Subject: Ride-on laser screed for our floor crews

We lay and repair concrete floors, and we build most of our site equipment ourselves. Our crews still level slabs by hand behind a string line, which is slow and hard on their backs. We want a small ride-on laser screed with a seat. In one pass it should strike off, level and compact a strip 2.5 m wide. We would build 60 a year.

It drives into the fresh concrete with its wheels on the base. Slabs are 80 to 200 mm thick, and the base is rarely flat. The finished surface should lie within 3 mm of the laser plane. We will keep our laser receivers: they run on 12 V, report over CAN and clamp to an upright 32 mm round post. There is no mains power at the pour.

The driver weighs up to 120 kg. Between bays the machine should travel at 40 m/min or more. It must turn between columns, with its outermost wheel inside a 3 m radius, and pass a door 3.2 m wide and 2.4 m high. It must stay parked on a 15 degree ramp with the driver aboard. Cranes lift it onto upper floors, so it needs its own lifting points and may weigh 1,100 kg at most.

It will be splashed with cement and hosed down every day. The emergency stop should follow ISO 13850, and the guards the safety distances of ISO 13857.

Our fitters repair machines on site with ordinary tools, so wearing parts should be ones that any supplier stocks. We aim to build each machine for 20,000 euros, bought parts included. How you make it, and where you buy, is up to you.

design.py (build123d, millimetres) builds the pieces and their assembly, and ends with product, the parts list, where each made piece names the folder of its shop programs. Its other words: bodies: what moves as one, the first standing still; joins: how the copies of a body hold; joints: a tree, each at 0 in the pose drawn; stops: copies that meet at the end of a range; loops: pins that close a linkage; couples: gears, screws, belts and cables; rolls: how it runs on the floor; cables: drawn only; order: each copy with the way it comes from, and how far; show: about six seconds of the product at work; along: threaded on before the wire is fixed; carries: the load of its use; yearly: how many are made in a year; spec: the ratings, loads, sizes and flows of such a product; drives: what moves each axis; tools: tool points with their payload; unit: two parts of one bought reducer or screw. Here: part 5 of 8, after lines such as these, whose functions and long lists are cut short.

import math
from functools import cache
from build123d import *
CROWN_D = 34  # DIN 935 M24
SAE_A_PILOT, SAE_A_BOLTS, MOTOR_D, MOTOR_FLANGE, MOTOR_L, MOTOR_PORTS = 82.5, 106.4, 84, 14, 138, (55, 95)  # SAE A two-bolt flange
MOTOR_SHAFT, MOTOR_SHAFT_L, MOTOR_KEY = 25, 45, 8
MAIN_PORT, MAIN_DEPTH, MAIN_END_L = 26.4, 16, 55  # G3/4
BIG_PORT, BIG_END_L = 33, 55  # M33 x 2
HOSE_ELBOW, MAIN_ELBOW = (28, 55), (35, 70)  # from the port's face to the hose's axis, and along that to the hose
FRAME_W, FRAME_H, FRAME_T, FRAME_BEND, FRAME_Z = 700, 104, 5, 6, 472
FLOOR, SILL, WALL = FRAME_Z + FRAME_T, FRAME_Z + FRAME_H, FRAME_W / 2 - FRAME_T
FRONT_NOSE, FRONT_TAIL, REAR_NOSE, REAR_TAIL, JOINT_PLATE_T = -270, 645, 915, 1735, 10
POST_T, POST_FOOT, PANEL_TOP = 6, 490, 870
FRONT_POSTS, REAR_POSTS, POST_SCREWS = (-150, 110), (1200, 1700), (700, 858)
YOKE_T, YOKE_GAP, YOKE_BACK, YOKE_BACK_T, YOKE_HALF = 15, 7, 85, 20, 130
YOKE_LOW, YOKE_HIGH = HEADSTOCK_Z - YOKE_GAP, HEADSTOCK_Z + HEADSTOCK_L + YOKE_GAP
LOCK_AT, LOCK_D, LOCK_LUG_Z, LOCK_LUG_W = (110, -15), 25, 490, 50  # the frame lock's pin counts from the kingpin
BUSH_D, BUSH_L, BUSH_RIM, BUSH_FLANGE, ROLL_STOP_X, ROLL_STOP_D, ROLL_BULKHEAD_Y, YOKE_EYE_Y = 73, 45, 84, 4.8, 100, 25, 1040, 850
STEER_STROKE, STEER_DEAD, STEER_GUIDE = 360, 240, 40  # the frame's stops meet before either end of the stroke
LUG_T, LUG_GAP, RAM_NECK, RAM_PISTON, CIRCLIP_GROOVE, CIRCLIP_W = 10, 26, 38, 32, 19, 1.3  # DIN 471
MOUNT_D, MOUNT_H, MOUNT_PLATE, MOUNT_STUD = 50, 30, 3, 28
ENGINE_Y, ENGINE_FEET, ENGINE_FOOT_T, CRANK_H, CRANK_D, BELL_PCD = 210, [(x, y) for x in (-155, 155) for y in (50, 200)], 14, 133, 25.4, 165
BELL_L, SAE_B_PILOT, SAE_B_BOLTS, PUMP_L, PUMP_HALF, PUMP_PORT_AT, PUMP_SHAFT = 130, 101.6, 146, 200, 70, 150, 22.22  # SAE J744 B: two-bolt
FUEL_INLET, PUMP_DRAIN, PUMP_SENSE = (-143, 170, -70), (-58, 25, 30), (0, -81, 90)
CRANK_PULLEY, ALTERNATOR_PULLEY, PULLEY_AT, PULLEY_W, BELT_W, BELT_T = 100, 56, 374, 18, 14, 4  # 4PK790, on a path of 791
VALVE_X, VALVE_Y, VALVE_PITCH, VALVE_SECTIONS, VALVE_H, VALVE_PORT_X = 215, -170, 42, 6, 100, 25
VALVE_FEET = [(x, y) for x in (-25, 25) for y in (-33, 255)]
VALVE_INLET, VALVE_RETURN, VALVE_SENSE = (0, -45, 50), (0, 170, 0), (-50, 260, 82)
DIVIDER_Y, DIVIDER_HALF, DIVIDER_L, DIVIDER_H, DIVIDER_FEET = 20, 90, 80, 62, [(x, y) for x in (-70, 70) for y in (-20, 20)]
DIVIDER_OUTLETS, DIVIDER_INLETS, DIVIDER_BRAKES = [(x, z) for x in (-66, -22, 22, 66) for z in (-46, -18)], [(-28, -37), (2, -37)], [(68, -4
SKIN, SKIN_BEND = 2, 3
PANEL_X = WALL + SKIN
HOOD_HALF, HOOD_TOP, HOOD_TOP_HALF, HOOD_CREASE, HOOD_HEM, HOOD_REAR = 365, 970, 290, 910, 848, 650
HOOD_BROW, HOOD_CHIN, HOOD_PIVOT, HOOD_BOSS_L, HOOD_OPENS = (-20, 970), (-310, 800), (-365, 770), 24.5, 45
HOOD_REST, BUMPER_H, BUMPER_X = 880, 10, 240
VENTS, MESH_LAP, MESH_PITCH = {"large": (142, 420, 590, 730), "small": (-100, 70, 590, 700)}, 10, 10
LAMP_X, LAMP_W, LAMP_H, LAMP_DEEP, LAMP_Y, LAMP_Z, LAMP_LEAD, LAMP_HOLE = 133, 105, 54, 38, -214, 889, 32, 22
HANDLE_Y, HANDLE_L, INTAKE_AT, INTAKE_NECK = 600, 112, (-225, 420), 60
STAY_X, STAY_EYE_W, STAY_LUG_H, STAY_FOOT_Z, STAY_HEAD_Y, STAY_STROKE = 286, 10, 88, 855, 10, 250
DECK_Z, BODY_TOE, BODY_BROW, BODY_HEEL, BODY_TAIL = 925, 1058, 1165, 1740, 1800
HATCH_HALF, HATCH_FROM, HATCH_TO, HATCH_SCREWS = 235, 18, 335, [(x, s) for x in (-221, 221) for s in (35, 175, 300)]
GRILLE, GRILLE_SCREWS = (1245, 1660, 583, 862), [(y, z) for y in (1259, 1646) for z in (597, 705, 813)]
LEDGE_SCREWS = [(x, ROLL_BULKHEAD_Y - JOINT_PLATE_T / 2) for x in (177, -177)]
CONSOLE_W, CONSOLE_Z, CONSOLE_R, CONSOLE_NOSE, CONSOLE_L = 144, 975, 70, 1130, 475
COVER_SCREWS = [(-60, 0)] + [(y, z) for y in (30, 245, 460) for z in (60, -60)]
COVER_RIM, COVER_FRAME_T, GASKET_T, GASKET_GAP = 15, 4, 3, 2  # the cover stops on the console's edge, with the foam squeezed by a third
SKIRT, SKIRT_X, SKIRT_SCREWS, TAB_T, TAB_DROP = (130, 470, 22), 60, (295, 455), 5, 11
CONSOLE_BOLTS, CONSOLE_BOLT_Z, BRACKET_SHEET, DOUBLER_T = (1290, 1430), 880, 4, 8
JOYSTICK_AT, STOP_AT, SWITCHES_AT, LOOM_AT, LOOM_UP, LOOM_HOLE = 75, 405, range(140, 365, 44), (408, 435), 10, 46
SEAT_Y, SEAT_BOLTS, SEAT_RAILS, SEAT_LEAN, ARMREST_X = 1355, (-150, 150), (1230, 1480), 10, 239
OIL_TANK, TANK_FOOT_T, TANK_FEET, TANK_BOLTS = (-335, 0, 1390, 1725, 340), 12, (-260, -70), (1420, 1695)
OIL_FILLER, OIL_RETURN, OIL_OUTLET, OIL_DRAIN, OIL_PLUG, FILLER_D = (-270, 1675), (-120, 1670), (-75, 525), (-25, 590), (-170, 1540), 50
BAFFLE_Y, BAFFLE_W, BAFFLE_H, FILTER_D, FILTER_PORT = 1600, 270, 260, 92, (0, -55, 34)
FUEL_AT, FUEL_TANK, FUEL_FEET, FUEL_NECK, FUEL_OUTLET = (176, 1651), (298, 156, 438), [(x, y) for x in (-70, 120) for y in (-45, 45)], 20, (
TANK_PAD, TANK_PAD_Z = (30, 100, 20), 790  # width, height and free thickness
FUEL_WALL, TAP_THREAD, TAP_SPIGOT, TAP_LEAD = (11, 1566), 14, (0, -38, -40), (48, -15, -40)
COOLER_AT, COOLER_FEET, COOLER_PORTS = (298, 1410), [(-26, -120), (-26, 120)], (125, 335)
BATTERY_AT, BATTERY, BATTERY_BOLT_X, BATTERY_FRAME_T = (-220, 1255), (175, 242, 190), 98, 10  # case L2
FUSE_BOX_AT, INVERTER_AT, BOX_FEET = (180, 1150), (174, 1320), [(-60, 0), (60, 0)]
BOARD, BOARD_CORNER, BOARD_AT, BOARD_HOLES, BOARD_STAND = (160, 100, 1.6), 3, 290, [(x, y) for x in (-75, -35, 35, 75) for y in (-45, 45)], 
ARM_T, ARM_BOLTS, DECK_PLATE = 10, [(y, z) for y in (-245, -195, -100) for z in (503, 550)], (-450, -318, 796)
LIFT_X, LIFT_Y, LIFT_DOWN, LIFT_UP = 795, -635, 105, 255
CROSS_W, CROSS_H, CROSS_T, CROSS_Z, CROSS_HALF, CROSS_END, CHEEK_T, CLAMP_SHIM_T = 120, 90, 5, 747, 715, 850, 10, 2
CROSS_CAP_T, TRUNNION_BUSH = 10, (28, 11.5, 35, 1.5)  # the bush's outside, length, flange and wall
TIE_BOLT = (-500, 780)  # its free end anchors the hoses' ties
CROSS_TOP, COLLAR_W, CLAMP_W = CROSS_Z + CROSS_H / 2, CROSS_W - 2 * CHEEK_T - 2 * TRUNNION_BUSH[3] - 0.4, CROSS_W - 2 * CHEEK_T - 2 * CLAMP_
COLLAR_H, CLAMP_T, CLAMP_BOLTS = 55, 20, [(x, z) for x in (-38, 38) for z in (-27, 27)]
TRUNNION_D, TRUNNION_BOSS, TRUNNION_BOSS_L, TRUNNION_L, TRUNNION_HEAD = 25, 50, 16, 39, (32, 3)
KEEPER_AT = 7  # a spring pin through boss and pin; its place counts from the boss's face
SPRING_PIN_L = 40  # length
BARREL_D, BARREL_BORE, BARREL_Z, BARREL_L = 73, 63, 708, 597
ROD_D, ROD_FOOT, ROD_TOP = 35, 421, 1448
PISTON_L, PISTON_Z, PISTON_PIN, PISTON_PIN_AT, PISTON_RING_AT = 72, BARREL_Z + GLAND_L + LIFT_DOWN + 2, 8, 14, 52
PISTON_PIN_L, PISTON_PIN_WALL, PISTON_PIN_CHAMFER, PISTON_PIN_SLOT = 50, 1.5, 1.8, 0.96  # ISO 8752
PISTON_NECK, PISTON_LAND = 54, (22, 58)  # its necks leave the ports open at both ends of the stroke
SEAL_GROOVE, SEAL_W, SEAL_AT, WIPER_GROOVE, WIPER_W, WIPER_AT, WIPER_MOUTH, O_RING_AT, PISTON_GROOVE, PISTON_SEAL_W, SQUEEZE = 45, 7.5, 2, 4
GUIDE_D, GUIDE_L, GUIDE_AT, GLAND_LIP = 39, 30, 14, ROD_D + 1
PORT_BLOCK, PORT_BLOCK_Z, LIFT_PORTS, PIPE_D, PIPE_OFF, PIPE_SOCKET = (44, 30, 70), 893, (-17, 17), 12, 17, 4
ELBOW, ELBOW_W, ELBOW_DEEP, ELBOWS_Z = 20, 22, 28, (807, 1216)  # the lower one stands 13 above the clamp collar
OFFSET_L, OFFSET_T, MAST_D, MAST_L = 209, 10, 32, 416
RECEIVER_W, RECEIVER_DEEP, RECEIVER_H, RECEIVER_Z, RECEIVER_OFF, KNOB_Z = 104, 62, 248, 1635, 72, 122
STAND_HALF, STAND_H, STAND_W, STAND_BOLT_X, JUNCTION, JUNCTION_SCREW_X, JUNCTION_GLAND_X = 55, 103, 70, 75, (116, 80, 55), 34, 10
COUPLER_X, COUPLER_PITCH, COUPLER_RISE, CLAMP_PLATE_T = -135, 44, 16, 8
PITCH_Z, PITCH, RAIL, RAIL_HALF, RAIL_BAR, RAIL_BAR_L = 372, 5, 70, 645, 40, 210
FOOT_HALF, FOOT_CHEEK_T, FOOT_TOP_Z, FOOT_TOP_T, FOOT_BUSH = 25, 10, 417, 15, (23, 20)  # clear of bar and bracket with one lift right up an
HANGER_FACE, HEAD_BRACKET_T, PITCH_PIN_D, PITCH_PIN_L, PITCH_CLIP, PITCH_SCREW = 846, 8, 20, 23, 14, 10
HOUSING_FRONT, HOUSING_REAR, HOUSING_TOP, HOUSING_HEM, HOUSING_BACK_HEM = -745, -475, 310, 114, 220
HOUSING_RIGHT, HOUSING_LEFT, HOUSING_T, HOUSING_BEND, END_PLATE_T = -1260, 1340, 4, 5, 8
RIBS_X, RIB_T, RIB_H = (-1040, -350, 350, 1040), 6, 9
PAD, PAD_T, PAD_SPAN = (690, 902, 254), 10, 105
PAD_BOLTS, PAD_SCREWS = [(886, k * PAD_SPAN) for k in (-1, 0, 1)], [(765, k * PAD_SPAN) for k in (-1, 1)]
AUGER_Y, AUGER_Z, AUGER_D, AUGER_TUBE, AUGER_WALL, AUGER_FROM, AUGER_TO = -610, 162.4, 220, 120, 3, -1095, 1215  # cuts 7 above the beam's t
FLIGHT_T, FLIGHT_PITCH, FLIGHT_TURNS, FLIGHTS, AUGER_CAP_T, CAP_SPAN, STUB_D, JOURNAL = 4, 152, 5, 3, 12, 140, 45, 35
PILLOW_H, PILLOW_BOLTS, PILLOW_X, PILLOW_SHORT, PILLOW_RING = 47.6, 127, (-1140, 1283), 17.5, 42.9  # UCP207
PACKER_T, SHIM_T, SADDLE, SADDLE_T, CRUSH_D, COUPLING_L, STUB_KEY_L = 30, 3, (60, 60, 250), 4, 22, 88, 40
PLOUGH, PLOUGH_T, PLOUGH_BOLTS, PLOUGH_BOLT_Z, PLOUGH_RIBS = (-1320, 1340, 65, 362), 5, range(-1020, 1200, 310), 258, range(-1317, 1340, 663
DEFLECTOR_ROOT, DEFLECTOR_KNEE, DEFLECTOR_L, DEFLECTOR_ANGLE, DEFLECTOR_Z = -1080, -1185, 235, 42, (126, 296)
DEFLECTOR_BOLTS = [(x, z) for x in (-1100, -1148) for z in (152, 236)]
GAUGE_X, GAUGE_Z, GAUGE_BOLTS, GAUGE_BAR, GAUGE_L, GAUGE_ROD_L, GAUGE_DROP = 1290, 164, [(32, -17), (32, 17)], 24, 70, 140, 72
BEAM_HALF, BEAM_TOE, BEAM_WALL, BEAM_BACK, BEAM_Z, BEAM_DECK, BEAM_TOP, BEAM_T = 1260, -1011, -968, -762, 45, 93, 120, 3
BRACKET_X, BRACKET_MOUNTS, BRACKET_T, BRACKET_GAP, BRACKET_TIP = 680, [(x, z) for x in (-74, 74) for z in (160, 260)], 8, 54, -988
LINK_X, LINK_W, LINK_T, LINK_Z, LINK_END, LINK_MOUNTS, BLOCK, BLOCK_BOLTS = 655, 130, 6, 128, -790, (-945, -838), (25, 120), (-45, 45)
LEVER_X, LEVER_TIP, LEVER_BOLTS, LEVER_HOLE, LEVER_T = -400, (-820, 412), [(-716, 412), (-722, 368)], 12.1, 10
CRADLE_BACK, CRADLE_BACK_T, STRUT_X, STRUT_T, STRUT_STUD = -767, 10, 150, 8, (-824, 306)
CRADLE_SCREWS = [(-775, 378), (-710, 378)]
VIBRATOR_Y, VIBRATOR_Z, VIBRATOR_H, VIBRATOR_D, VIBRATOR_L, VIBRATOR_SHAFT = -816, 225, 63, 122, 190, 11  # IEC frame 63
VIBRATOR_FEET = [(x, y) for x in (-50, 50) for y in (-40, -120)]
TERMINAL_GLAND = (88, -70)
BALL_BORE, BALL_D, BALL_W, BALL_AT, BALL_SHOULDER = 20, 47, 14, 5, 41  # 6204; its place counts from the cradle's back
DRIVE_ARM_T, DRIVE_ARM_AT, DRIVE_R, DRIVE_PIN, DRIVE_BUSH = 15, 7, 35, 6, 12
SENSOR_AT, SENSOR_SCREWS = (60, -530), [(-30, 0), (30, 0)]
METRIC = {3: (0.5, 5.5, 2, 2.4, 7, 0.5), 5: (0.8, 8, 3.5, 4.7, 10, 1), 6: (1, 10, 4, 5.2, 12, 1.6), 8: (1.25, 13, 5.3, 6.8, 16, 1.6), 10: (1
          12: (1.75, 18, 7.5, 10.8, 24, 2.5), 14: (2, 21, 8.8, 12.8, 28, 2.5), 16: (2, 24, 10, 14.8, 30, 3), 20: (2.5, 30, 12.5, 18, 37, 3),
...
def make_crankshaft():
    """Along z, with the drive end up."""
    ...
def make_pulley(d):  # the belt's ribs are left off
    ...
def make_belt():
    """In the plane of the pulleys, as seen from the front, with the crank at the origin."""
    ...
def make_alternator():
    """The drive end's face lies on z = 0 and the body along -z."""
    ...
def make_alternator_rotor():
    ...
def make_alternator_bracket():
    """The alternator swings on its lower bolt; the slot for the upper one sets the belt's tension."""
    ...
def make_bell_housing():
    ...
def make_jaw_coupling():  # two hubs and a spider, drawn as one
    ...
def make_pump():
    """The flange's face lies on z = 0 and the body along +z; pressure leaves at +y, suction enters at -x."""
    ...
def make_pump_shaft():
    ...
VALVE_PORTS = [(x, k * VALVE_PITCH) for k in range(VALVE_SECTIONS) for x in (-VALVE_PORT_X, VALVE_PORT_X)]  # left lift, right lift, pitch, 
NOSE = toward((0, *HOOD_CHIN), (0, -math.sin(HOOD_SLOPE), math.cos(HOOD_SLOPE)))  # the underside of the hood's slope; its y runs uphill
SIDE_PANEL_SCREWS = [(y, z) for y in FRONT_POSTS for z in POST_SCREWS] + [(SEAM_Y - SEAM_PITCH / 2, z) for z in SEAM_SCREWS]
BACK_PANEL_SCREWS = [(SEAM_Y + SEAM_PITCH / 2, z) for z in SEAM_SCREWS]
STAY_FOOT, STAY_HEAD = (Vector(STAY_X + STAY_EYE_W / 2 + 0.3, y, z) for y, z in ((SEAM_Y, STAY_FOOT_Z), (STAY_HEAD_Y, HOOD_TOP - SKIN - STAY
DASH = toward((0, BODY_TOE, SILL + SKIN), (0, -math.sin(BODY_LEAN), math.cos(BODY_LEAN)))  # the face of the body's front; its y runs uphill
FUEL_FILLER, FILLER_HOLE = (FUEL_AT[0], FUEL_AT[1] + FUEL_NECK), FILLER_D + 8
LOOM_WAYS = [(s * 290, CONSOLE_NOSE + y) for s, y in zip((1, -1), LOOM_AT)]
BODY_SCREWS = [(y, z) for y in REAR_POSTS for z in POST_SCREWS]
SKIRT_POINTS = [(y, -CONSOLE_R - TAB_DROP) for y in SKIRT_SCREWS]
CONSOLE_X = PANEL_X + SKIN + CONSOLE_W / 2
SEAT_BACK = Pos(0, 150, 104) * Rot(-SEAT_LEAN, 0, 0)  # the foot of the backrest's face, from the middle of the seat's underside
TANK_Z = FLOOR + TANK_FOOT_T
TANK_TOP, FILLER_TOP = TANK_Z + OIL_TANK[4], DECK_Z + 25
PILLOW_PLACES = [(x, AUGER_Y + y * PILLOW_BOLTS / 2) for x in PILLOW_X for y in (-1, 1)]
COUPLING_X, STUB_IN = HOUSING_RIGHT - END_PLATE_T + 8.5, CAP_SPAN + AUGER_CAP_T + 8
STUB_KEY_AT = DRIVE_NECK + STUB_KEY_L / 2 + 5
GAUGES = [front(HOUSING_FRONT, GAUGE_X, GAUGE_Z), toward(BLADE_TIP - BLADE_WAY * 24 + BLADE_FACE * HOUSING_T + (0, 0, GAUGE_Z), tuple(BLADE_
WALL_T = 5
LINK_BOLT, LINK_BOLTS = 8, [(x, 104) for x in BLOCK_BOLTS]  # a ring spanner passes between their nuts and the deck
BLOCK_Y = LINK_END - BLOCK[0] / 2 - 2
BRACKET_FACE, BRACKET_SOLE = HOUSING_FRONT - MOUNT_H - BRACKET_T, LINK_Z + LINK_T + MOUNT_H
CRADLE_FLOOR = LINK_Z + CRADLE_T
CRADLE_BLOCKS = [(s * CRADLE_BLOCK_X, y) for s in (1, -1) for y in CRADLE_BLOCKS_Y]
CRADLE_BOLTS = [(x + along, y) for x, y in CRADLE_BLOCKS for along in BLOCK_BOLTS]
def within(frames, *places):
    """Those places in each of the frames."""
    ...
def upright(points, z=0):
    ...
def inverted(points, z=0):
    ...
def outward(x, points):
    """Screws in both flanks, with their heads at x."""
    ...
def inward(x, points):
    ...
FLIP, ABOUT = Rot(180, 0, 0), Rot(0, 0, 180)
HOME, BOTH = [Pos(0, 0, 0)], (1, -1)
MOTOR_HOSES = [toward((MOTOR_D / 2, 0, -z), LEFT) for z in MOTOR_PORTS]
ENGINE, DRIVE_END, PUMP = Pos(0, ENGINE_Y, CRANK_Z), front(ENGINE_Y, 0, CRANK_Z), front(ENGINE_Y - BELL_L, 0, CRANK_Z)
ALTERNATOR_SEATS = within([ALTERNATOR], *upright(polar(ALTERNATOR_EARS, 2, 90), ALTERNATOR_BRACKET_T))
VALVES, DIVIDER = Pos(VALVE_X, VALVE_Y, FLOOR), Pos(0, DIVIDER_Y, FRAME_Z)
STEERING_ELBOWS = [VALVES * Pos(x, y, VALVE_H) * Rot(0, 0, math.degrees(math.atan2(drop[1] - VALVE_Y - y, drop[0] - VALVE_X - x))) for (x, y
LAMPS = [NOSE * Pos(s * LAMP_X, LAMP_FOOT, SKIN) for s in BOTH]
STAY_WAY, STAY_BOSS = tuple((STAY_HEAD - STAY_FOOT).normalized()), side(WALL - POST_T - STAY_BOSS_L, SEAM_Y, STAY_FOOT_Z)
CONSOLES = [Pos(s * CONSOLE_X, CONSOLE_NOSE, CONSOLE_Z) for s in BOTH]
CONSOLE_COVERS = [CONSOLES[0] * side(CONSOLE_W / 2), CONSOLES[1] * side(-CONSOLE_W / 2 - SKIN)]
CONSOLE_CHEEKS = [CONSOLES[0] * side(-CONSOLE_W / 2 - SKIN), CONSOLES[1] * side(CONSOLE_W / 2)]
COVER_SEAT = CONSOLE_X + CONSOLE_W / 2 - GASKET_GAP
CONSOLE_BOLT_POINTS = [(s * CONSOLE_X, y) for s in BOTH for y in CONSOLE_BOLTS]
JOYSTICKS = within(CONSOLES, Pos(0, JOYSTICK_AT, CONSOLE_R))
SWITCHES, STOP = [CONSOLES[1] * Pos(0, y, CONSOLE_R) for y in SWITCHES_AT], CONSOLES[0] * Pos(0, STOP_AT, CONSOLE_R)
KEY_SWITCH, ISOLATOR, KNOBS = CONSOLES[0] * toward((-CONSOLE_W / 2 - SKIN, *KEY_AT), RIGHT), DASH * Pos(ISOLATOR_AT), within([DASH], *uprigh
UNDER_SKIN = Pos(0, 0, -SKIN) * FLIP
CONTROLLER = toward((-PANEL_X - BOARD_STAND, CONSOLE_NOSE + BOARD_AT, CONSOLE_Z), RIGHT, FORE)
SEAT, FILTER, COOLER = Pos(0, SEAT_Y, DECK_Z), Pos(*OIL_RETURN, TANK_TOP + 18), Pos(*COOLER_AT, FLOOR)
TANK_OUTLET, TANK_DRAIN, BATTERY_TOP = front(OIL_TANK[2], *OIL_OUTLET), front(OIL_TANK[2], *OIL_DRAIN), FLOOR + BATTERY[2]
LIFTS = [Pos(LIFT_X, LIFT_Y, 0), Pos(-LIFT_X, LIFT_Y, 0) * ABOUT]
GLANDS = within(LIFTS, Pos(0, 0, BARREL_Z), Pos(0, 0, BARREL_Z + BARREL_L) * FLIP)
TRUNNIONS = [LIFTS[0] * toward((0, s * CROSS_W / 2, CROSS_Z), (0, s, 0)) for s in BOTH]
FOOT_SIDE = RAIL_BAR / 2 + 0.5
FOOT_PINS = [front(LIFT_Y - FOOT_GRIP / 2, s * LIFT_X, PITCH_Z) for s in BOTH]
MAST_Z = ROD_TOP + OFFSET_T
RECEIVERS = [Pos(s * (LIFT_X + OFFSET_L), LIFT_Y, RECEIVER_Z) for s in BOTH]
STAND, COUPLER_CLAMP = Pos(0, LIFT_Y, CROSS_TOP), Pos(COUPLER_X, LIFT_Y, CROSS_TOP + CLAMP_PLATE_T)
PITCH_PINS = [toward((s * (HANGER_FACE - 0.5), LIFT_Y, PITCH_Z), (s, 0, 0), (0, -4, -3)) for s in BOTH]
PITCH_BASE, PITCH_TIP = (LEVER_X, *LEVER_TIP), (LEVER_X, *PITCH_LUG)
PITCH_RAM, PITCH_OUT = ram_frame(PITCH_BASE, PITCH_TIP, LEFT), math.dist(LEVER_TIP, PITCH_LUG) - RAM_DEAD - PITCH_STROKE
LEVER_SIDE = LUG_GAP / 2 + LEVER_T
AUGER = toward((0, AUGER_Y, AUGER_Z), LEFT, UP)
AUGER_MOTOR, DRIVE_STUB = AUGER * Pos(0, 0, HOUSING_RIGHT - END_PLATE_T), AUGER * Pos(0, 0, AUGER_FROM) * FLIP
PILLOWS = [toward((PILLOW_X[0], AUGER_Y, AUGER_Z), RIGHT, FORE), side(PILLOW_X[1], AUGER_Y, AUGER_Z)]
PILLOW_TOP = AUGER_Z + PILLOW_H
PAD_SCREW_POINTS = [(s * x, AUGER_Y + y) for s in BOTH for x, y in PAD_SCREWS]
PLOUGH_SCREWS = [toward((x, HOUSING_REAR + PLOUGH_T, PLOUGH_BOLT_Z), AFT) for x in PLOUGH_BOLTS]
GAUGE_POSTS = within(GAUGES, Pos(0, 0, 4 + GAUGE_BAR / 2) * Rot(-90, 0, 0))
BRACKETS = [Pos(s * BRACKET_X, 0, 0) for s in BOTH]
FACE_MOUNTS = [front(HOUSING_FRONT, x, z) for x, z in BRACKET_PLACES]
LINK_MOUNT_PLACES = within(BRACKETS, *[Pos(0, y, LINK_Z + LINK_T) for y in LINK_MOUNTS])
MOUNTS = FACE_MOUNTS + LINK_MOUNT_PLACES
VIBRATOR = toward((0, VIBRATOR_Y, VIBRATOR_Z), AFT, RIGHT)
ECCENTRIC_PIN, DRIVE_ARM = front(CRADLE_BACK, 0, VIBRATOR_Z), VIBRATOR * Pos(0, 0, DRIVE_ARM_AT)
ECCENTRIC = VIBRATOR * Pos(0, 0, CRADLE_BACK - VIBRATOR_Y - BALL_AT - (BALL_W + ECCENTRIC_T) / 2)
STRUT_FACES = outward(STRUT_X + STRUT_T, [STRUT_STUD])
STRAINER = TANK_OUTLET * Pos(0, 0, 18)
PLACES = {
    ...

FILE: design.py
    "Alternator bolt": within(ALTERNATOR_SEATS, Pos(0, 0, METRIC[8][5])),
    "Belt": [ENGINE * front(PULLEY_AT + PULLEY_W / 2)],
    "Jaw coupling": [DRIVE_END],
    "Bell housing": [DRIVE_END],
    "Bell bolt": within([DRIVE_END], *upright(polar(BELL_PCD / 2, 4), 12)),
    "Pump": [PUMP],
    "Pump shaft": [PUMP],
    "Pump bolt": within([PUMP], *upright(polar(SAE_B_BOLTS / 2, 2, 0), 14)),
    "Pump hose end": within([PUMP], toward(PUMP_DRAIN, RIGHT), toward(PUMP_SENSE, DOWN)),
    "Pump elbow": [PUMP * toward((0, PUMP_HALF, PUMP_PORT_AT), AFT, UP)],
    "Suction hose end": [PUMP * toward((-PUMP_HALF, 0, PUMP_PORT_AT), RIGHT), STRAINER],
    "Valve bank": [VALVES],
    "Valve bolt": inverted(around((VALVE_X, VALVE_Y), VALVE_FEET), FRAME_Z),
    "Valve hose end": within([VALVES], *upright(VALVE_PORTS[:-2], VALVE_H), toward(VALVE_SENSE, RIGHT)),
    "Steering elbow": STEERING_ELBOWS,
    "Valve elbow": [VALVES * toward(VALVE_INLET, FORE, RIGHT)],
    "Valve return end": [VALVES * toward(VALVE_RETURN, DOWN)],
    "Flow divider": [DIVIDER],
    "Divider bolt": within([DIVIDER], *upright(DIVIDER_FEET, FRAME_T)),
    "Divider hose end": within([DIVIDER], *[toward((x, DIVIDER_L / 2, z), AFT) for x, z in DIVIDER_OUTLETS], *[front(-DIVIDER_L / 2, x, z) for x, z in DIVIDER_BRAKES]),
    "Divider elbow": [DIVIDER * toward((-DIVIDER_HALF, y, z), RIGHT, UP) for y, z in DIVIDER_INLETS],
    # hood and front panels
    "Left side panel": sides(WALL, SKIN)[:1],
    "Right side panel": sides(WALL, SKIN)[1:],
    "Large mesh": sides(WALL - 1, 1, sum(VENTS["large"][:2]) / 2, sum(VENTS["large"][2:]) / 2),
    "Small mesh": sides(WALL - 1, 1, sum(VENTS["small"][:2]) / 2, sum(VENTS["small"][2:]) / 2),
    "Back panel": HOME,
    "Panel screw": outward(PANEL_X, SIDE_PANEL_SCREWS + BACK_PANEL_SCREWS),
    "Bumper": [Pos(s * BUMPER_X, FRONT_TAIL - 16, HOOD_REST) for s in BOTH],
    "Hood": HOME,
    "Hood nose": [NOSE],
    "Hood tail": HOME,
    "Hood boss": outward(HOOD_HALF, [HOOD_PIVOT]),
    "Hood washer": outward(FRAME_W / 2 + ARM_T, [HOOD_PIVOT]),
    "Hood pivot": outward(FRAME_W / 2 + ARM_T + 30, [HOOD_PIVOT]),
    "Hood pivot nut": inward(FRAME_W / 2, [HOOD_PIVOT]),
    "Lamp visor": [side(s * LAMP_X) for s in BOTH],
    "Lamp": LAMPS,
    "Lamp lens": LAMPS,
    "Lamp nut": within(LAMPS, UNDER_SKIN),
    "Lamp grommet": within(LAMPS, Pos(0, LAMP_LEAD, -SKIN)),
    "Handle": [Pos(0, HANDLE_Y, HOOD_TOP)],
    "Handle screw": inverted([(s * HANDLE_L / 2, HANDLE_Y) for s in BOTH], HOOD_TOP - SKIN),
    "Intake cap": [Pos(*INTAKE_AT, HOOD_TOP)],
    "Intake nut": [Pos(*INTAKE_AT, HOOD_TOP) * UNDER_SKIN],
    "Stay lug": [side(STAY_X - LUG_T, STAY_HEAD.Y, STAY_HEAD.Z)],
    "Stay boss": [STAY_BOSS],
    "Stay rod": [toward(STAY_FOOT, STAY_WAY)],
    "Stay tube": [toward(STAY_HEAD, STAY_WAY)],
    "Stay screw": [STAY_BOSS * Pos(0, 0, -12) * FLIP, side(STAY_X + 12, STAY_HEAD.Y, STAY_HEAD.Z)],
    # rear body
    "Body shell": HOME,
    "Body side": sides(WALL, SKIN),
    "Seat rail": [Pos(0, y, DECK_Z - SKIN) for y in SEAT_RAILS],
    "Console doubler": sides(WALL - DOUBLER_T, DOUBLER_T),
    "Body screw": outward(PANEL_X, BODY_SCREWS),
    "Grille": sides(PANEL_X, SKIN),
    "Grille screw": outward(PANEL_X + SKIN, GRILLE_SCREWS),
    "Hatch": [DASH],
    "Hatch screw": within([DASH], *upright(HATCH_SCREWS, SKIN)),
    "Left console": CONSOLES[:1],
    "Right console": CONSOLES[1:],
    "Left console cheek": CONSOLE_CHEEKS[:1],
    "Right console cheek": CONSOLE_CHEEKS[1:],
    "Left cable entry": [CONSOLE_CHEEKS[0] * Pos(LOOM_AT[0], LOOM_UP)],
    "Right cable entry": [CONSOLE_CHEEKS[1] * Pos(LOOM_AT[1], LOOM_UP)],
    "Grommet": upright(LOOM_WAYS, DECK_Z - SKIN),
    "Filler grommet": upright([OIL_FILLER, FUEL_FILLER], DECK_Z - SKIN),
    "Console end": within(CONSOLES, front(CONSOLE_L + SKIN)),
    "Console frame": sides(COVER_SEAT - COVER_FRAME_T, COVER_FRAME_T, CONSOLE_NOSE, CONSOLE_Z),
    "Console gasket": sides(COVER_SEAT, GASKET_T, CONSOLE_NOSE, CONSOLE_Z),
    "Console tab": within(sides(CONSOLE_X + SKIRT_X - TAB_T, TAB_T, CONSOLE_NOSE, CONSOLE_Z), *upright(SKIRT_POINTS)),
    "Console skirt": sides(CONSOLE_X + SKIRT_X, SKIN, CONSOLE_NOSE, CONSOLE_Z),
    "Console cover": CONSOLE_COVERS,
    "Cover screw": outward(CONSOLE_X + CONSOLE_W / 2 + SKIN, around((CONSOLE_NOSE, CONSOLE_Z), COVER_SCREWS)) + outward(CONSOLE_X + SKIRT_X + SKIN, around((CONSOLE_NOSE, CONSOLE_Z), SKIRT_POINTS))
    + upright(LEDGE_SCREWS, SILL + SKIN),
    "Console bracket": [Pos(s * PANEL_X, sum(CONSOLE_BOLTS) / 2, CONSOLE_Z - CONSOLE_R) * Rot(0, 0, 90 - 90 * s) for s in BOTH],
    "Console bolt": outward(PANEL_X + BRACKET_SHEET, [(y, CONSOLE_BOLT_Z) for y in CONSOLE_BOLTS]) + inverted(CONSOLE_BOLT_POINTS, CONSOLE_Z - CONSOLE_R - BRACKET_SHEET),
    "Console nut": upright(CONSOLE_BOLT_POINTS, CONSOLE_Z - CONSOLE_R + SKIN),
    "Joystick": JOYSTICKS,
    "Joystick nut": within(JOYSTICKS, UNDER_SKIN),
    "Switch": SWITCHES,
    "Switch nut": within(SWITCHES, UNDER_SKIN),
    "Stop body": [STOP],
    "Stop head": [STOP],
    "Stop nut": [STOP * UNDER_SKIN],
    "Key switch": [KEY_SWITCH],
    "Key nut": [KEY_SWITCH * UNDER_SKIN],
    "Isolator": [ISOLATOR],
    "Isolator nut": [ISOLATOR],
    "Cable knob": KNOBS,
    "Knob nut": within(KNOBS, UNDER_SKIN),
    "Controller board": [CONTROLLER],
    "Standoff": within([CONTROLLER], *upright(BOARD_HOLES, -BOARD_STAND)),

    "Board screw": within([CONTROLLER], *upright(BOARD_HOLES, BOARD[2])),
    "Seat frame": [SEAT],
    "Seat cushion": [SEAT],
    "Seat back": [SEAT * SEAT_BACK],
    "Armrest": [SEAT * Pos(s * ARMREST_X, 0, 0) for s in BOTH],
    "Seat bolt": inverted([(x, y) for x in SEAT_BOLTS for y in SEAT_RAILS], DECK_Z - SKIN - 3),
    # tanks and electrics
    "Oil tank": [Pos(0, 0, TANK_Z)],
    "Oil tank lid": [Pos(0, 0, TANK_Z)],
    "Tank corner": [Pos(0, 0, TANK_Z)],
    "Tank baffle": [front(BAFFLE_Y, 0, TANK_Z)],
    "Tank foot": [Pos(x, 0, FLOOR) for x in TANK_FEET],
    "Tank boss": [Pos(*OIL_RETURN, TANK_TOP), TANK_OUTLET],
    "Drain boss": [TANK_DRAIN, Pos(*OIL_PLUG, TANK_Z) * FLIP],
    "Drain plug": [Pos(*OIL_PLUG, TANK_Z - 18) * FLIP],
    "Filler neck": [Pos(*OIL_FILLER, TANK_TOP)],
    "Filler cap": [Pos(*FUEL_FILLER, FILLER_TOP)],
    "Dipstick cap": [Pos(*OIL_FILLER, FILLER_TOP)],
    "Suction strainer": [STRAINER],
    "Return filter": [FILTER],
    "Tank bolt": inverted(REAR_FLOOR_BOLTS[:4], FRAME_Z),
    "Floor bolt": inverted(REAR_FLOOR_BOLTS[4:], FRAME_Z),
    "Fuel tank": [Pos(*FUEL_AT, FLOOR)],
    "Fuel tap": [Pos(*FUEL_TAP, FLOOR)],
    "Fuel wall": [Pos(0, 0, FLOOR)],
    "Tank pad": [toward((x, REAR_POSTS[1] - 5, TANK_PAD_Z), way) for x, way in ((WALL - POST_T, RIGHT), (FUEL_WALL[0] + SKIN, LEFT))],
    "Oil cooler": [COOLER],
    "Return hose end": [FILTER * toward(FILTER_PORT, FORE)],
    "Cooler elbow": [COOLER * toward((0, -150, z), FORE, RIGHT) for z in COOLER_PORTS],
    "Drain hose end": [TANK_DRAIN * Pos(0, 0, 18)],
    "Battery frame": [Pos(*BATTERY_AT, FLOOR)],
    "Earth lug": [Pos(*EARTH_POINT, FLOOR + BATTERY_FRAME_T)],
    "Earth bolt": [Pos(*EARTH_POINT, FLOOR + BATTERY_FRAME_T + 2)],
    "Battery": [Pos(*BATTERY_AT, FLOOR)],
    "Battery bar": [Pos(*BATTERY_AT, BATTERY_TOP)],
    "Battery rod": upright(BATTERY_BOLTS, FLOOR + 211),
    "Battery nut": upright(BATTERY_BOLTS, BATTERY_TOP + 5),
    "Fuse box": [Pos(*FUSE_BOX_AT, FLOOR)],
    "Inverter": [Pos(*INVERTER_AT, FLOOR)],
    # carrier
    "Arm": sides(FRAME_W / 2, ARM_T),
    "Arm bolt": outward(FRAME_W / 2 + ARM_T, ARM_BOLTS + [TIE_BOLT]),
    "Arm nut": inward(WALL, ARM_BOLTS),
    "Lifting eye": sides(FRAME_W / 2, ARM_T, DECK_PLATE[0] + 6, DECK_PLATE[2]) + [side(-ARM_T / 2, YOKE_EYE_Y, YOKE_HIGH + YOKE_T)],
    "Carrier deck": HOME,
    "Cross beam": [Pos(0, LIFT_Y, CROSS_Z)],
    "Cross beam cap": sides(CROSS_HALF - CROSS_CAP_T, CROSS_CAP_T, LIFT_Y, CROSS_Z),
    "Trunnion cheek": within(LIFTS[:1], front(CHEEK_T - CROSS_W / 2, 0, CROSS_Z), front(CROSS_W / 2, 0, CROSS_Z)),
    "Clamp cheek": within(LIFTS[1:], front(CHEEK_T - CROSS_W / 2, 0, CROSS_Z), front(CROSS_W / 2, 0, CROSS_Z)),
    "Trunnion boss": TRUNNIONS,
    "Trunnion pin": within(TRUNNIONS, Pos(0, 0, TRUNNION_BOSS_L) * FLIP),
    "Trunnion keeper": within(TRUNNIONS, side(SPRING_PIN_L / 2, 0, TRUNNION_BOSS_L - KEEPER_AT)),
    "Clamp bolt": [LIFTS[1] * toward((x, s * CROSS_W / 2, CROSS_Z + z), (0, s, 0)) for s in BOTH for x, z in CLAMP_BOLTS],
    "Junction stand": [STAND],
    "Stand bolt": [STAND * Pos(s * STAND_BOLT_X, 0, 3) for s in BOTH],
    "Junction box": [STAND * Pos(0, 0, STAND_H)],
    "Junction screw": [STAND * Pos(s * JUNCTION_SCREW_X, 0, STAND_H - 3) * FLIP for s in BOTH],
    "Clamp plate": [COUPLER_CLAMP * Pos(0, 0, -CLAMP_PLATE_T)],
    "Coupler clamp": [COUPLER_CLAMP, COUPLER_CLAMP * Pos(0, 0, 2 * COUPLER_RISE) * FLIP],
    "Coupler": [COUPLER_CLAMP * front(0, s * COUPLER_PITCH / 2, COUPLER_RISE) for s in BOTH],
    "Coupler bolt": [COUPLER_CLAMP * Pos(0, 0, 2 * COUPLER_RISE)],
    # lifts
    "Barrel": within(LIFTS, Pos(0, 0, BARREL_Z)),
    "Trunnion collar": [LIFTS[0] * Pos(0, 0, CROSS_Z)],
    "Trunnion bush": within(TRUNNIONS, Pos(0, 0, (COLLAR_W - CROSS_W) / 2)),
    "Clamp collar": [LIFTS[1] * Pos(0, 0, CROSS_Z + z) for _, z in CLAMP_BOLTS[:2]],
    "Clamp shim": within(LIFTS[1:], front(-CLAMP_W / 2, 0, CROSS_Z), front(CLAMP_W / 2 + CLAMP_SHIM_T, 0, CROSS_Z)),
    "Port block": within(LIFTS, Pos(-BARREL_D / 2, 0, PORT_BLOCK_Z)),
    "Pipe elbow": within(LIFTS, Pos(-BARREL_D / 2, 0, ELBOWS_Z[0]), Pos(-BARREL_D / 2, 0, ELBOWS_Z[1]) * FLIP),
    "Short pipe": within(LIFTS, Pos(-BARREL_D / 2 - PIPE_OFF, 0, ELBOWS_Z[0] + ELBOW / 2 - PIPE_SOCKET)),
    "Long pipe": within(LIFTS, Pos(-BARREL_D / 2 - PIPE_OFF, 0, PORT_BLOCK_Z + PORT_BLOCK[2] / 2 - PIPE_SOCKET)),
    "Lift hose end": within(LIFTS, *[toward((-BARREL_D / 2 - PORT_BLOCK[0], 0, PORT_BLOCK_Z + z), RIGHT) for z in LIFT_PORTS]),
    "Gland": GLANDS,
    "Guide bush": within(GLANDS, Pos(0, 0, GUIDE_AT)),
    "O-ring": within(GLANDS, Pos(0, 0, O_RING_AT)),
    "Rod seal": within(GLANDS, Pos(0, 0, SEAL_AT)),
    "Wiper": within(GLANDS, Pos(0, 0, WIPER_AT + WIPER_W) * FLIP),
    "Piston": within(LIFTS, Pos(0, 0, PISTON_Z)),
    "Piston seal": within(LIFTS, Pos(0, 0, PISTON_Z + (sum(PISTON_LAND) - PISTON_SEAL_W) / 2)),
    "Piston O-ring": within(LIFTS, Pos(0, 0, PISTON_Z + PISTON_RING_AT)),
    "Piston pin": within(LIFTS, side(PISTON_PIN_L / 2, 0, PISTON_Z + PISTON_PIN_AT)),
    "Lift rod": within(LIFTS, Pos(0, 0, ROD_FOOT)),
    "Foot top": within(LIFTS, Pos(0, 0, FOOT_TOP_Z)),
    "Foot cheek": within(LIFTS, front(-FOOT_SIDE, 0, PITCH_Z), front(FOOT_SIDE + FOOT_CHEEK_T, 0, PITCH_Z)),
    "Foot pin": FOOT_PINS,
    "Offset plate": within(LIFTS, Pos(0, 0, ROD_TOP)),
    "Offset screw": within(LIFTS, Pos(0, 0, MAST_Z)),
    "Mast": within(LIFTS, Pos(OFFSET_L, 0, MAST_Z)),
    "Mast gusset": within(LIFTS, front(0, OFFSET_L - MAST_D / 2, MAST_Z)),
    "Mast plug": within(LIFTS, Pos(OFFSET_L, 0, MAST_Z + MAST_L)),
    "Receiver": RECEIVERS,
    "Receiver window": within(RECEIVERS, Pos(RECEIVER_W / 2 - 5, -RECEIVER_OFF, 0), Pos(5 - RECEIVER_W / 2, -RECEIVER_OFF, 0) * ABOUT),
    "Receiver plug": within(RECEIVERS, Pos(0, -RECEIVER_OFF, 0)),
    "Star knob": within(RECEIVERS, toward((0, MAST_D / 2, KNOB_Z), AFT)),
    # top rail and pitch linkage
    "Top rail": [Pos(0, LIFT_Y, PITCH_Z)],
    "Rail cap": sides(RAIL_HALF, 10, LIFT_Y, PITCH_Z),
    "Rail bar": within(LIFTS, Pos(0, 0, PITCH_Z)),
    "Foot bush": within(LIFTS, front(0, 0, PITCH_Z), toward((0, 0, PITCH_Z), AFT)),
    "Pitch pin": PITCH_PINS,
    "Pitch screw": [Pos(s * (HANGER_FACE - 0.5 - PITCH_SCREW), LIFT_Y, PITCH_Z + RAIL_BAR / 2) for s in BOTH],
    "Pitch washer": within(PITCH_PINS, Pos(0, 0, HEAD_BRACKET_T + 0.6)),
    "Pitch clip": within(PITCH_PINS, Pos(0, 0, PITCH_CLIP)),
    "Lever lug": [Pos(LEVER_X, 0, 0)],
    "Lever": within([Pos(LEVER_X, 0, 0)], *sides(LUG_GAP / 2, LEVER_T)),
    "Lever bolt": [side(LEVER_X + LEVER_SIDE, *at) for at in LEVER_BOLTS],
    "Lever nut": [side(LEVER_X - LEVER_SIDE, *at) * FLIP for at in LEVER_BOLTS],
    "Pitch ram barrel": [PITCH_RAM],
    "Pitch ram rod": [PITCH_RAM * Pos(PITCH_OUT, 0, 0)],
    # auger housing
    "Housing": HOME,
    "Housing rib": [side(x) for x in RIBS_X],
    "Head pad": [Pos(s * LIFT_X, AUGER_Y, HOUSING_TOP) * Rot(0, 0, 90 - 90 * s) for s in BOTH],
    "Head bracket": [Pos(HANGER_FACE, LIFT_Y, HOUSING_TOP + PAD_T)],
    "Right head bracket": [Pos(-HANGER_FACE, LIFT_Y, HOUSING_TOP + PAD_T)],
    "Pad bolt": [Pos(s * x, AUGER_Y + y, HOUSING_TOP + PAD_T + HEAD_BRACKET_T) for s in BOTH for x, y in PAD_BOLTS],
    "Pad screw": upright(PAD_SCREW_POINTS, HOUSING_TOP + PAD_T),
    "Pad nut": inverted(PAD_SCREW_POINTS, HOUSING_TOP - HOUSING_T),
    "Pitch lug": within([Pos(*PITCH_TIP)], *sides(LUG_GAP / 2, LEVER_T)),
    "Motor plate": [side(HOUSING_RIGHT - END_PLATE_T, AUGER_Y, AUGER_Z)],
    "Saddle": [Pos(x, AUGER_Y, HOUSING_TOP - HOUSING_T - SADDLE[1] / 2) for x in PILLOW_X],
    "Crush tube": upright(PILLOW_PLACES, HOUSING_TOP - HOUSING_T - SADDLE[1]),
    "Packer": [Pos(x, AUGER_Y, PILLOW_TOP + 2 * SHIM_T) for x in PILLOW_X],
    "Shim": [Pos(x, AUGER_Y, PILLOW_TOP + k * SHIM_T) for x in PILLOW_X for k in (0, 1)],
    "Pillow housing": PILLOWS,
    "Pillow outer ring": PILLOWS,
    "Pillow inner ring": PILLOWS,
    "Pillow screw": within(PILLOWS, side(JOURNAL / 2 + 8, 0, PILLOW_RING - PILLOW_SHORT - 7)),
    "Pillow bolt": inverted(PILLOW_PLACES, PILLOW_TOP - 18),
    "Pillow washer": upright(PILLOW_PLACES, HOUSING_TOP),
    "Pillow nut": upright(PILLOW_PLACES, HOUSING_TOP + 2.5),
    "Auger tube": [AUGER * Pos(0, 0, AUGER_FROM)],
    "Flight": [AUGER * Pos(0, 0, (AUGER_FROM + AUGER_TO) / 2 + (k - FLIGHTS / 2) * FLIGHT_TURNS * FLIGHT_PITCH) for k in range(FLIGHTS)],
    "Auger cap": [AUGER * Pos(0, 0, x) for x in (AUGER_FROM, AUGER_FROM + CAP_SPAN, AUGER_TO - AUGER_CAP_T, AUGER_TO - AUGER_CAP_T - CAP_SPAN)],
    "Idle stub": [AUGER * Pos(0, 0, AUGER_TO)],
    "Drive stub": [DRIVE_STUB],
    "Stub key": [DRIVE_STUB * toward((MOTOR_SHAFT / 2 - 4, 0, STUB_KEY_AT), LEFT, UP)],
    "Chain coupling": [AUGER * Pos(0, 0, COUPLING_X)],
    "Auger motor": [AUGER_MOTOR],
    "Auger motor shaft": [AUGER_MOTOR],
    "Auger motor screw": within([AUGER_MOTOR], *inverted(polar(SAE_A_BOLTS / 2, 2, 90), -MOTOR_FLANGE)),
    "Auger motor nut": within([AUGER_MOTOR], *upright(polar(SAE_A_BOLTS / 2, 2, 90), END_PLATE_T)),
    "Auger coupler": within([AUGER_MOTOR], *MOTOR_HOSES),
    "Plough": [front(HOUSING_REAR + PLOUGH_T)],
    "Plough rib": [side(x, HOUSING_REAR + PLOUGH_T) for x in PLOUGH_RIBS],
    "Plough washer": PLOUGH_SCREWS,
    "Plough bolt": within(PLOUGH_SCREWS, Pos(0, 0, 2)),
    "Plough nut": within(PLOUGH_SCREWS, Pos(0, 0, -PLOUGH_T - HOUSING_T) * FLIP),
    "Deflector": HOME,
    "Deflector web": [Pos(0, 0, DEFLECTOR_Z[1])],
    "Deflector bolt": [front(HOUSING_FRONT - HOUSING_T, x, z) for x, z in DEFLECTOR_BOLTS],
    "Deflector nut": [toward((x, HOUSING_FRONT + HOUSING_T, z), AFT) for x, z in DEFLECTOR_BOLTS],
    "Gauge plate": GAUGES,
    "Gauge guide": GAUGE_POSTS,
    "Gauge bolt": within(GAUGES, *upright(GAUGE_BOLTS, 4)),
    "Gauge plate nut": within(GAUGES, *inverted(GAUGE_BOLTS, -HOUSING_T)),
    "Gauge rod": within(GAUGE_POSTS, Pos(0, 0, GAUGE_ROD_L - GAUGE_DROP)),
    "Gauge nut": within(GAUGE_POSTS, Pos(0, 0, GAUGE_L / 2), Pos(0, 0, -GAUGE_L / 2) * FLIP),
    "Foot lock nut": within(GAUGE_POSTS, Pos(0, 0, 8 - GAUGE_DROP)),
    "Gauge foot": within(GAUGE_POSTS, Pos(0, 0, -GAUGE_DROP)),
    "Tilt sensor": [Pos(*SENSOR_AT, HOUSING_TOP)],
    "Sensor screw": upright(around(SENSOR_AT, SENSOR_SCREWS), HOUSING_TOP + 6),
    "Sensor nut": inverted(around(SENSOR_AT, SENSOR_SCREWS), HOUSING_TOP - HOUSING_T),
    # vibrating beam
    "Beam sole": HOME,
    "Beam wall": [front(BEAM_WALL + WALL_T)],
    "Beam deck": [Pos(0, 0, BEAM_DECK - BEAM_T)],
    "Beam cap": sides(BEAM_HALF - BEAM_T, BEAM_T),
    "Beam block": upright([(s * LINK_X, BLOCK_Y) for s in BOTH] + CRADLE_BLOCKS, BEAM_DECK),
    "Left link": [Pos(LINK_X, 0, 0)],
    "Right link": [Pos(-LINK_X, 0, 0)],
    "Link bolt": [front(BEAM_WALL - LINK_T, s * LINK_X + x, z) for s in BOTH for x, z in LINK_BOLTS],
    "Link nut": [toward((s * LINK_X + x, BEAM_WALL + WALL_T, z), AFT) for s in BOTH for x, z in LINK_BOLTS],
    "Block bolt": upright([(s * LINK_X + x, BLOCK_Y) for s in BOTH for x in BLOCK_BOLTS] + CRADLE_BOLTS, LINK_Z + LINK_T),
    "Bracket plate": within(BRACKETS, front(BRACKET_FACE + BRACKET_T)),
    "Bracket gusset": within(BRACKETS, *sides(BRACKET_GAP / 2, LINK_T)),
    "Bracket sole": within(BRACKETS, Pos(0, 0, BRACKET_SOLE)),
    "Mount rubber": MOUNTS,
    "Mount nut plate": MOUNTS,
    "Mount stud plate": MOUNTS,
    "Mount screw": within(FACE_MOUNTS, Pos(0, 0, -HOUSING_T) * FLIP),
    "Mount bolt": within(LINK_MOUNT_PLACES, Pos(0, 0, -LINK_T) * FLIP),
    "Mount nut": within(FACE_MOUNTS, Pos(0, 0, MOUNT_H + BRACKET_T)) + within(LINK_MOUNT_PLACES, Pos(0, 0, MOUNT_H + LINK_T)),
    "Cradle base": [Pos(0, 0, LINK_Z)],
    "Cradle seat": [Pos(x, VIBRATOR_Y, CRADLE_FLOOR) for x, _ in VIBRATOR_FEET[::2]],
    "Cradle back": [front(CRADLE_BACK + CRADLE_BACK_T)],
    "Cradle strut": sides(STRUT_X, STRUT_T),
    "Cradle roof": HOME,
    "Roof bolt": outward(STRUT_X + STRUT_T + 3, CRADLE_SCREWS[:1]) + outward(STRUT_X + STRUT_T + 5, CRADLE_SCREWS[1:]),
    "Roof washer": outward(STRUT_X + STRUT_T + 3, CRADLE_SCREWS[1:]),
    "Strut stud": within(STRUT_FACES, Pos(0, 0, 50)),
    "Strut nut": within(STRUT_FACES, Pos(0, 0, 0), Pos(0, 0, -STRUT_T) * FLIP),
    "Eccentric guard": [VIBRATOR * Pos(0, 0, 1)],
    "Eccentric pin": [ECCENTRIC_PIN],
    "Ball inner ring": [ECCENTRIC_PIN * Pos(0, 0, BALL_AT)],
    "Ball outer ring": [ECCENTRIC_PIN * Pos(0, 0, BALL_AT)],
    "Eccentric circlip": [ECCENTRIC_PIN * Pos(0, 0, BALL_AT + BALL_W + 0.05)],
    "Vibrator case": [VIBRATOR],
    "Vibrator cowl": [VIBRATOR],
    "Terminal box": [VIBRATOR],
    "Vibrator plug": [VIBRATOR * side(101, *TERMINAL_GLAND)],
    "Vibrator shaft": [VIBRATOR],
    "Vibrator screw": within([VIBRATOR], *[toward((x, 8 - VIBRATOR_H, z), AFT) for x, z in VIBRATOR_FEET]),
    "Eccentric": [ECCENTRIC],
    "Drive bush": [ECCENTRIC * Pos(-DRIVE_R, 0, 0)],
    "Drive arm": [DRIVE_ARM],
    "Drive pin": [DRIVE_ARM * Pos(-DRIVE_R, 0, 0)],
    "Drive arm screw": [DRIVE_ARM * toward((0, VIBRATOR_SHAFT / 2 + 12, DRIVE_ARM_T / 2), AFT)],
}
ADAPTED = {  # the hose ends whose swivel nuts go onto each size of adaptor
    "Hose adaptor": ("Wheel hose end", "Brake hose end", "Ram hose end", "Pump hose end", "Valve hose end", "Divider hose end", "Drain hose end", "Lift hose end"),
    "Return adaptor": ("Valve return end", "Return hose end"),
}
PLACES |= {adaptor: [at for end in ends for at in PLACES[end]] for adaptor, ends in ADAPTED.items()} | {"Suction adaptor": PLACES["Suction hose end"][:1]}

if __name__ == "__main__":
    assembly = Compound(children=[
        *[at * make_tyre() for at in PLACES["Tyre"]],  # Tyre
        *[at * make_rim() for at in PLACES["Rim"]],  # Rim
        *[at * make_rim_bead() for at in PLACES["Rim bead"]],  # Rim bead
        *[at * make_wheel_disc() for at in PLACES["Wheel disc"]],  # Wheel disc
        *[at * make_hub() for at in PLACES["Hub"]],  # Hub
        *[at * make_hub_flange() for at in PLACES["Hub flange"]],  # Hub flange
        *[at * make_bolt(12, 20) for at in PLACES["Wheel bolt"]],  # Wheel bolt
        *[at * make_axle() for at in PLACES["Axle"]],  # Axle
        *[at * make_key() for at in PLACES["Axle key"]],  # Axle key
        *[at * make_washer(24) for at in PLACES["Hub washer"]],  # Hub washer
        *[at * make_castle_nut() for at in PLACES["Hub nut"]],  # Hub nut
        *[at * make_r_clip(4, 88, CROWN_D) for at in PLACES["Hub clip"]],  # Hub clip
        *[at * make_axle_washer() for at in PLACES["Axle washer"]],  # Axle washer
        *[at * make_bolt(12, 30) for at in PLACES["Axle bolt"]],  # Axle bolt
        *[at * make_reducer_case() for at in PLACES["Reducer case"]],  # Reducer case
        *[at * make_reducer_wheel() for at in PLACES["Reducer wheel"]],  # Reducer wheel
        *[at * make_reducer_worm() for at in PLACES["Reducer worm"]],  # Reducer worm
        *[at * make_bolt(10, 35) for at in PLACES["Reducer bolt"]],  # Reducer bolt
        *[at * make_orbital_motor() for at in PLACES["Wheel motor"]],  # Wheel motor
        *[at * make_orbital_shaft() for at in PLACES["Wheel motor shaft"]],  # Wheel motor shaft
        *[at * make_cap_screw(12, 30) for at in PLACES["Wheel motor screw"]],  # Wheel motor screw
        *[at * make_hose_end() for at in PLACES["Wheel hose end"]],  # Wheel hose end
        *[at * make_brake_case() for at in PLACES["Brake case"]],  # Brake case
        *[at * make_brake_discs() for at in PLACES["Brake discs"]],  # Brake discs
        *[at * make_cap_screw(8, 25) for at in PLACES["Brake screw"]],  # Brake screw
        *[at * make_hose_end() for at in PLACES["Brake hose end"]],  # Brake hose end
        *[at * make_worm_cover() for at in PLACES["Worm cover"]],  # Worm cover
        *[at * make_bolt(8, 16) for at in PLACES["Worm cover screw"]],  # Worm cover screw
        *[at * make_front_tub() for at in PLACES["Front tub"]],  # Front tub
        *[at * make_bulkhead() for at in PLACES["Bulkhead"]],  # Bulkhead
        *[at * make_front_tail_plate() for at in PLACES["Front tail plate"]],  # Front tail plate
        *[at * make_tail_box() for at in PLACES["Tail box"]],  # Tail box
        *[at * make_front_trim() for at in PLACES["Front trim"]],  # Front trim
        *[at * make_ram_trim() for at in PLACES["Ram trim"]],  # Ram trim
        *[at * make_nose_trim() for at in PLACES["Nose trim"]],  # Nose trim
        *[at * make_rear_trim() for at in PLACES["Rear trim"]],  # Rear trim
        *[at * make_rear_tub() for at in PLACES["Rear tub"]],  # Rear tub
        *[at * make_rear_nose_plate() for at in PLACES["Rear nose plate"]],  # Rear nose plate
        *[at * make_nose_strip() for at in PLACES["Nose strip"]],  # Nose strip
        *[at * make_bolt(8, 16) for at in PLACES["Strip bolt"]],  # Strip bolt
        *[at * make_frame_gusset() for at in PLACES["Frame gusset"]],  # Frame gusset
        *[at * make_rear_tail_plate() for at in PLACES["Rear tail plate"]],  # Rear tail plate
        *[at * make_roll_bulkhead() for at in PLACES["Roll bulkhead"]],  # Roll bulkhead
        *[at * make_axle_hanger() for at in PLACES["Axle hanger"]],  # Axle hanger
        *[at * make_axle_tube() for at in PLACES["Axle tube"]],  # Axle tube
        *[at * make_post() for at in PLACES["Post"]],  # Post
        *[at * make_seam_post() for at in PLACES["Seam post"]],  # Seam post
        *[at * make_steering_web() for at in PLACES["Steering web"]],  # Steering web
        *[at * make_steering_lug() for at in PLACES["Steering lug"]],  # Steering lug
        *[at * make_headstock() for at in PLACES["Headstock"]],  # Headstock
        *[at * make_headstock_gusset() for at in PLACES["Headstock gusset"]],  # Headstock gusset
        *[at * make_lock_pin() for at in PLACES["Lock pin"]],  # Lock pin

        *[at * make_r_clip(4, 78, LOCK_D) for at in PLACES["Lock clip"]],  # Lock clip
        *[at * make_grease_nipple() for at in PLACES["Grease nipple"]],  # Grease nipple
        *[at * make_taper_cup() for at in PLACES["Taper cup"]],  # Taper cup
        *[at * make_taper_cone() for at in PLACES["Taper cone"]],  # Taper cone
        *[at * make_lip_seal() for at in PLACES["Lip seal"]],  # Lip seal
        *[at * make_kingpin_spacer() for at in PLACES["Kingpin spacer"]],  # Kingpin spacer
        *[at * make_kingpin_sleeve() for at in PLACES["Kingpin sleeve"]],  # Kingpin sleeve
        *[at * make_kingpin() for at in PLACES["Kingpin"]],  # Kingpin
        *[at * make_washer(24) for at in PLACES["Kingpin washer"]],  # Kingpin washer
        *[at * make_lock_nut(24) for at in PLACES["Pivot nut"]],  # Pivot nut
        *[at * make_yoke_top() for at in PLACES["Yoke top"]],  # Yoke top
        *[at * make_kingpin_keeper() for at in PLACES["Kingpin keeper"]],  # Kingpin keeper
        *[at * make_yoke_arm() for at in PLACES["Yoke arm"]],  # Yoke arm
        *[at * make_yoke_back() for at in PLACES["Yoke back"]],  # Yoke back
        *[at * make_yoke_jaw() for at in PLACES["Yoke jaw"]],  # Yoke jaw
        *[at * make_yoke_spacer() for at in PLACES["Yoke spacer"]],  # Yoke spacer
        *[at * make_lock_lug() for at in PLACES["Lock lug"]],  # Lock lug
        *[at * make_footboard() for at in PLACES["Footboard"]],  # Footboard
        *[at * make_footboard_bearer() for at in PLACES["Footboard bearer"]],  # Footboard bearer
        *[at * make_button_screw(10, 30) for at in PLACES["Footboard screw"]],  # Footboard screw
        *[at * make_roll_spindle() for at in PLACES["Roll spindle"]],  # Roll spindle
        *[at * make_roll_stop() for at in PLACES["Roll stop"]],  # Roll stop
        *[at * make_roll_tube() for at in PLACES["Roll tube"]],  # Roll tube
        *[at * make_roll_bush() for at in PLACES["Roll bush"]],  # Roll bush
        *[at * make_roll_washer() for at in PLACES["Roll washer"]],  # Roll washer
        *[at * make_ram_barrel(STEER_STROKE, STEER_GUIDE) for at in PLACES["Steering ram barrel"]],  # Steering ram barrel
        *[at * make_ram_rod(STEER_STROKE, STEER_DEAD) for at in PLACES["Steering ram rod"]],  # Steering ram rod
        *[at * make_ram_pin() for at in PLACES["Ram pin"]],  # Ram pin
        *[at * make_yoke_pin() for at in PLACES["Yoke pin"]],  # Yoke pin
        *[at * make_washer(20) for at in PLACES["Pin washer"]],  # Pin washer
        *[at * make_circlip() for at in PLACES["Circlip"]],  # Circlip
        *[at * make_hose_end() for at in PLACES["Ram hose end"]],  # Ram hose end
        *[at * make_hose_elbow() for at in PLACES["Ram elbow"]],  # Ram elbow
        *[at * make_mount_rubber() for at in PLACES["Engine mount rubber"]],  # Engine mount rubber
        *[at * make_mount_nut_plate() for at in PLACES["Engine mount nut plate"]],  # Engine mount nut plate
        *[at * make_mount_stud_plate() for at in PLACES["Engine mount stud plate"]],  # Engine mount stud plate
        *[at * make_bolt(10, 16) for at in PLACES["Engine mount bolt"]],  # Engine mount bolt
        *[at * make_lock_nut(10) for at in PLACES["Engine mount nut"]],  # Engine mount nut
        *[at * make_engine() for at in PLACES["Engine"]],  # Engine
        *[at * make_engine_cowl() for at in PLACES["Engine cowl"]],  # Engine cowl
        *[at * make_silencer() for at in PLACES["Silencer"]],  # Silencer
        *[at * make_heat_shield() for at in PLACES["Heat shield"]],  # Heat shield
        *[at * make_tail_pipe() for at in PLACES["Tail pipe"]],  # Tail pipe
        *[at * make_pan_screw(4.8, 9.5, 3.8) for at in PLACES["Pipe screw"]],  # Pipe screw
        *[at * make_crankshaft() for at in PLACES["Crankshaft"]],  # Crankshaft
        *[at * make_pulley(CRANK_PULLEY) for at in PLACES["Crank pulley"]],  # Crank pulley
        *[at * make_alternator_bracket() for at in PLACES["Alternator bracket"]],  # Alternator bracket
        *[at * make_bolt(10, 25) for at in PLACES["Bracket bolt"]],  # Bracket bolt
        *[at * make_alternator() for at in PLACES["Alternator"]],  # Alternator
        *[at * make_alternator_rotor() for at in PLACES["Alternator rotor"]],  # Alternator rotor
        *[at * make_pulley(ALTERNATOR_PULLEY) for at in PLACES["Alternator pulley"]],  # Alternator pulley
        *[at * make_washer(8) for at in PLACES["Alternator washer"]],  # Alternator washer
        *[at * make_bolt(8, 20) for at in PLACES["Alternator bolt"]],  # Alternator bolt
        *[at * make_belt() for at in PLACES["Belt"]],  # Belt
        *[at * make_jaw_coupling() for at in PLACES["Jaw coupling"]],  # Jaw coupling
        *[at * make_bell_housing() for at in PLACES["Bell housing"]],  # Bell housing
        *[at * make_bolt(10, 30) for at in PLACES["Bell bolt"]],  # Bell bolt
        *[at * make_pump() for at in PLACES["Pump"]],  # Pump
        *[at * make_pump_shaft() for at in PLACES["Pump shaft"]],  # Pump shaft
        *[at * make_bolt(12, 30) for at in PLACES["Pump bolt"]],  # Pump bolt
        *[at * make_hose_end() for at in PLACES["Pump hose end"]],  # Pump hose end
        *[at * make_hose_elbow(MAIN_PORT, MAIN_ELBOW) for at in PLACES["Pump elbow"]],  # Pump elbow
        *[at * make_hose_end(BIG_PORT, BIG_END_L) for at in PLACES["Suction hose end"]],  # Suction hose end
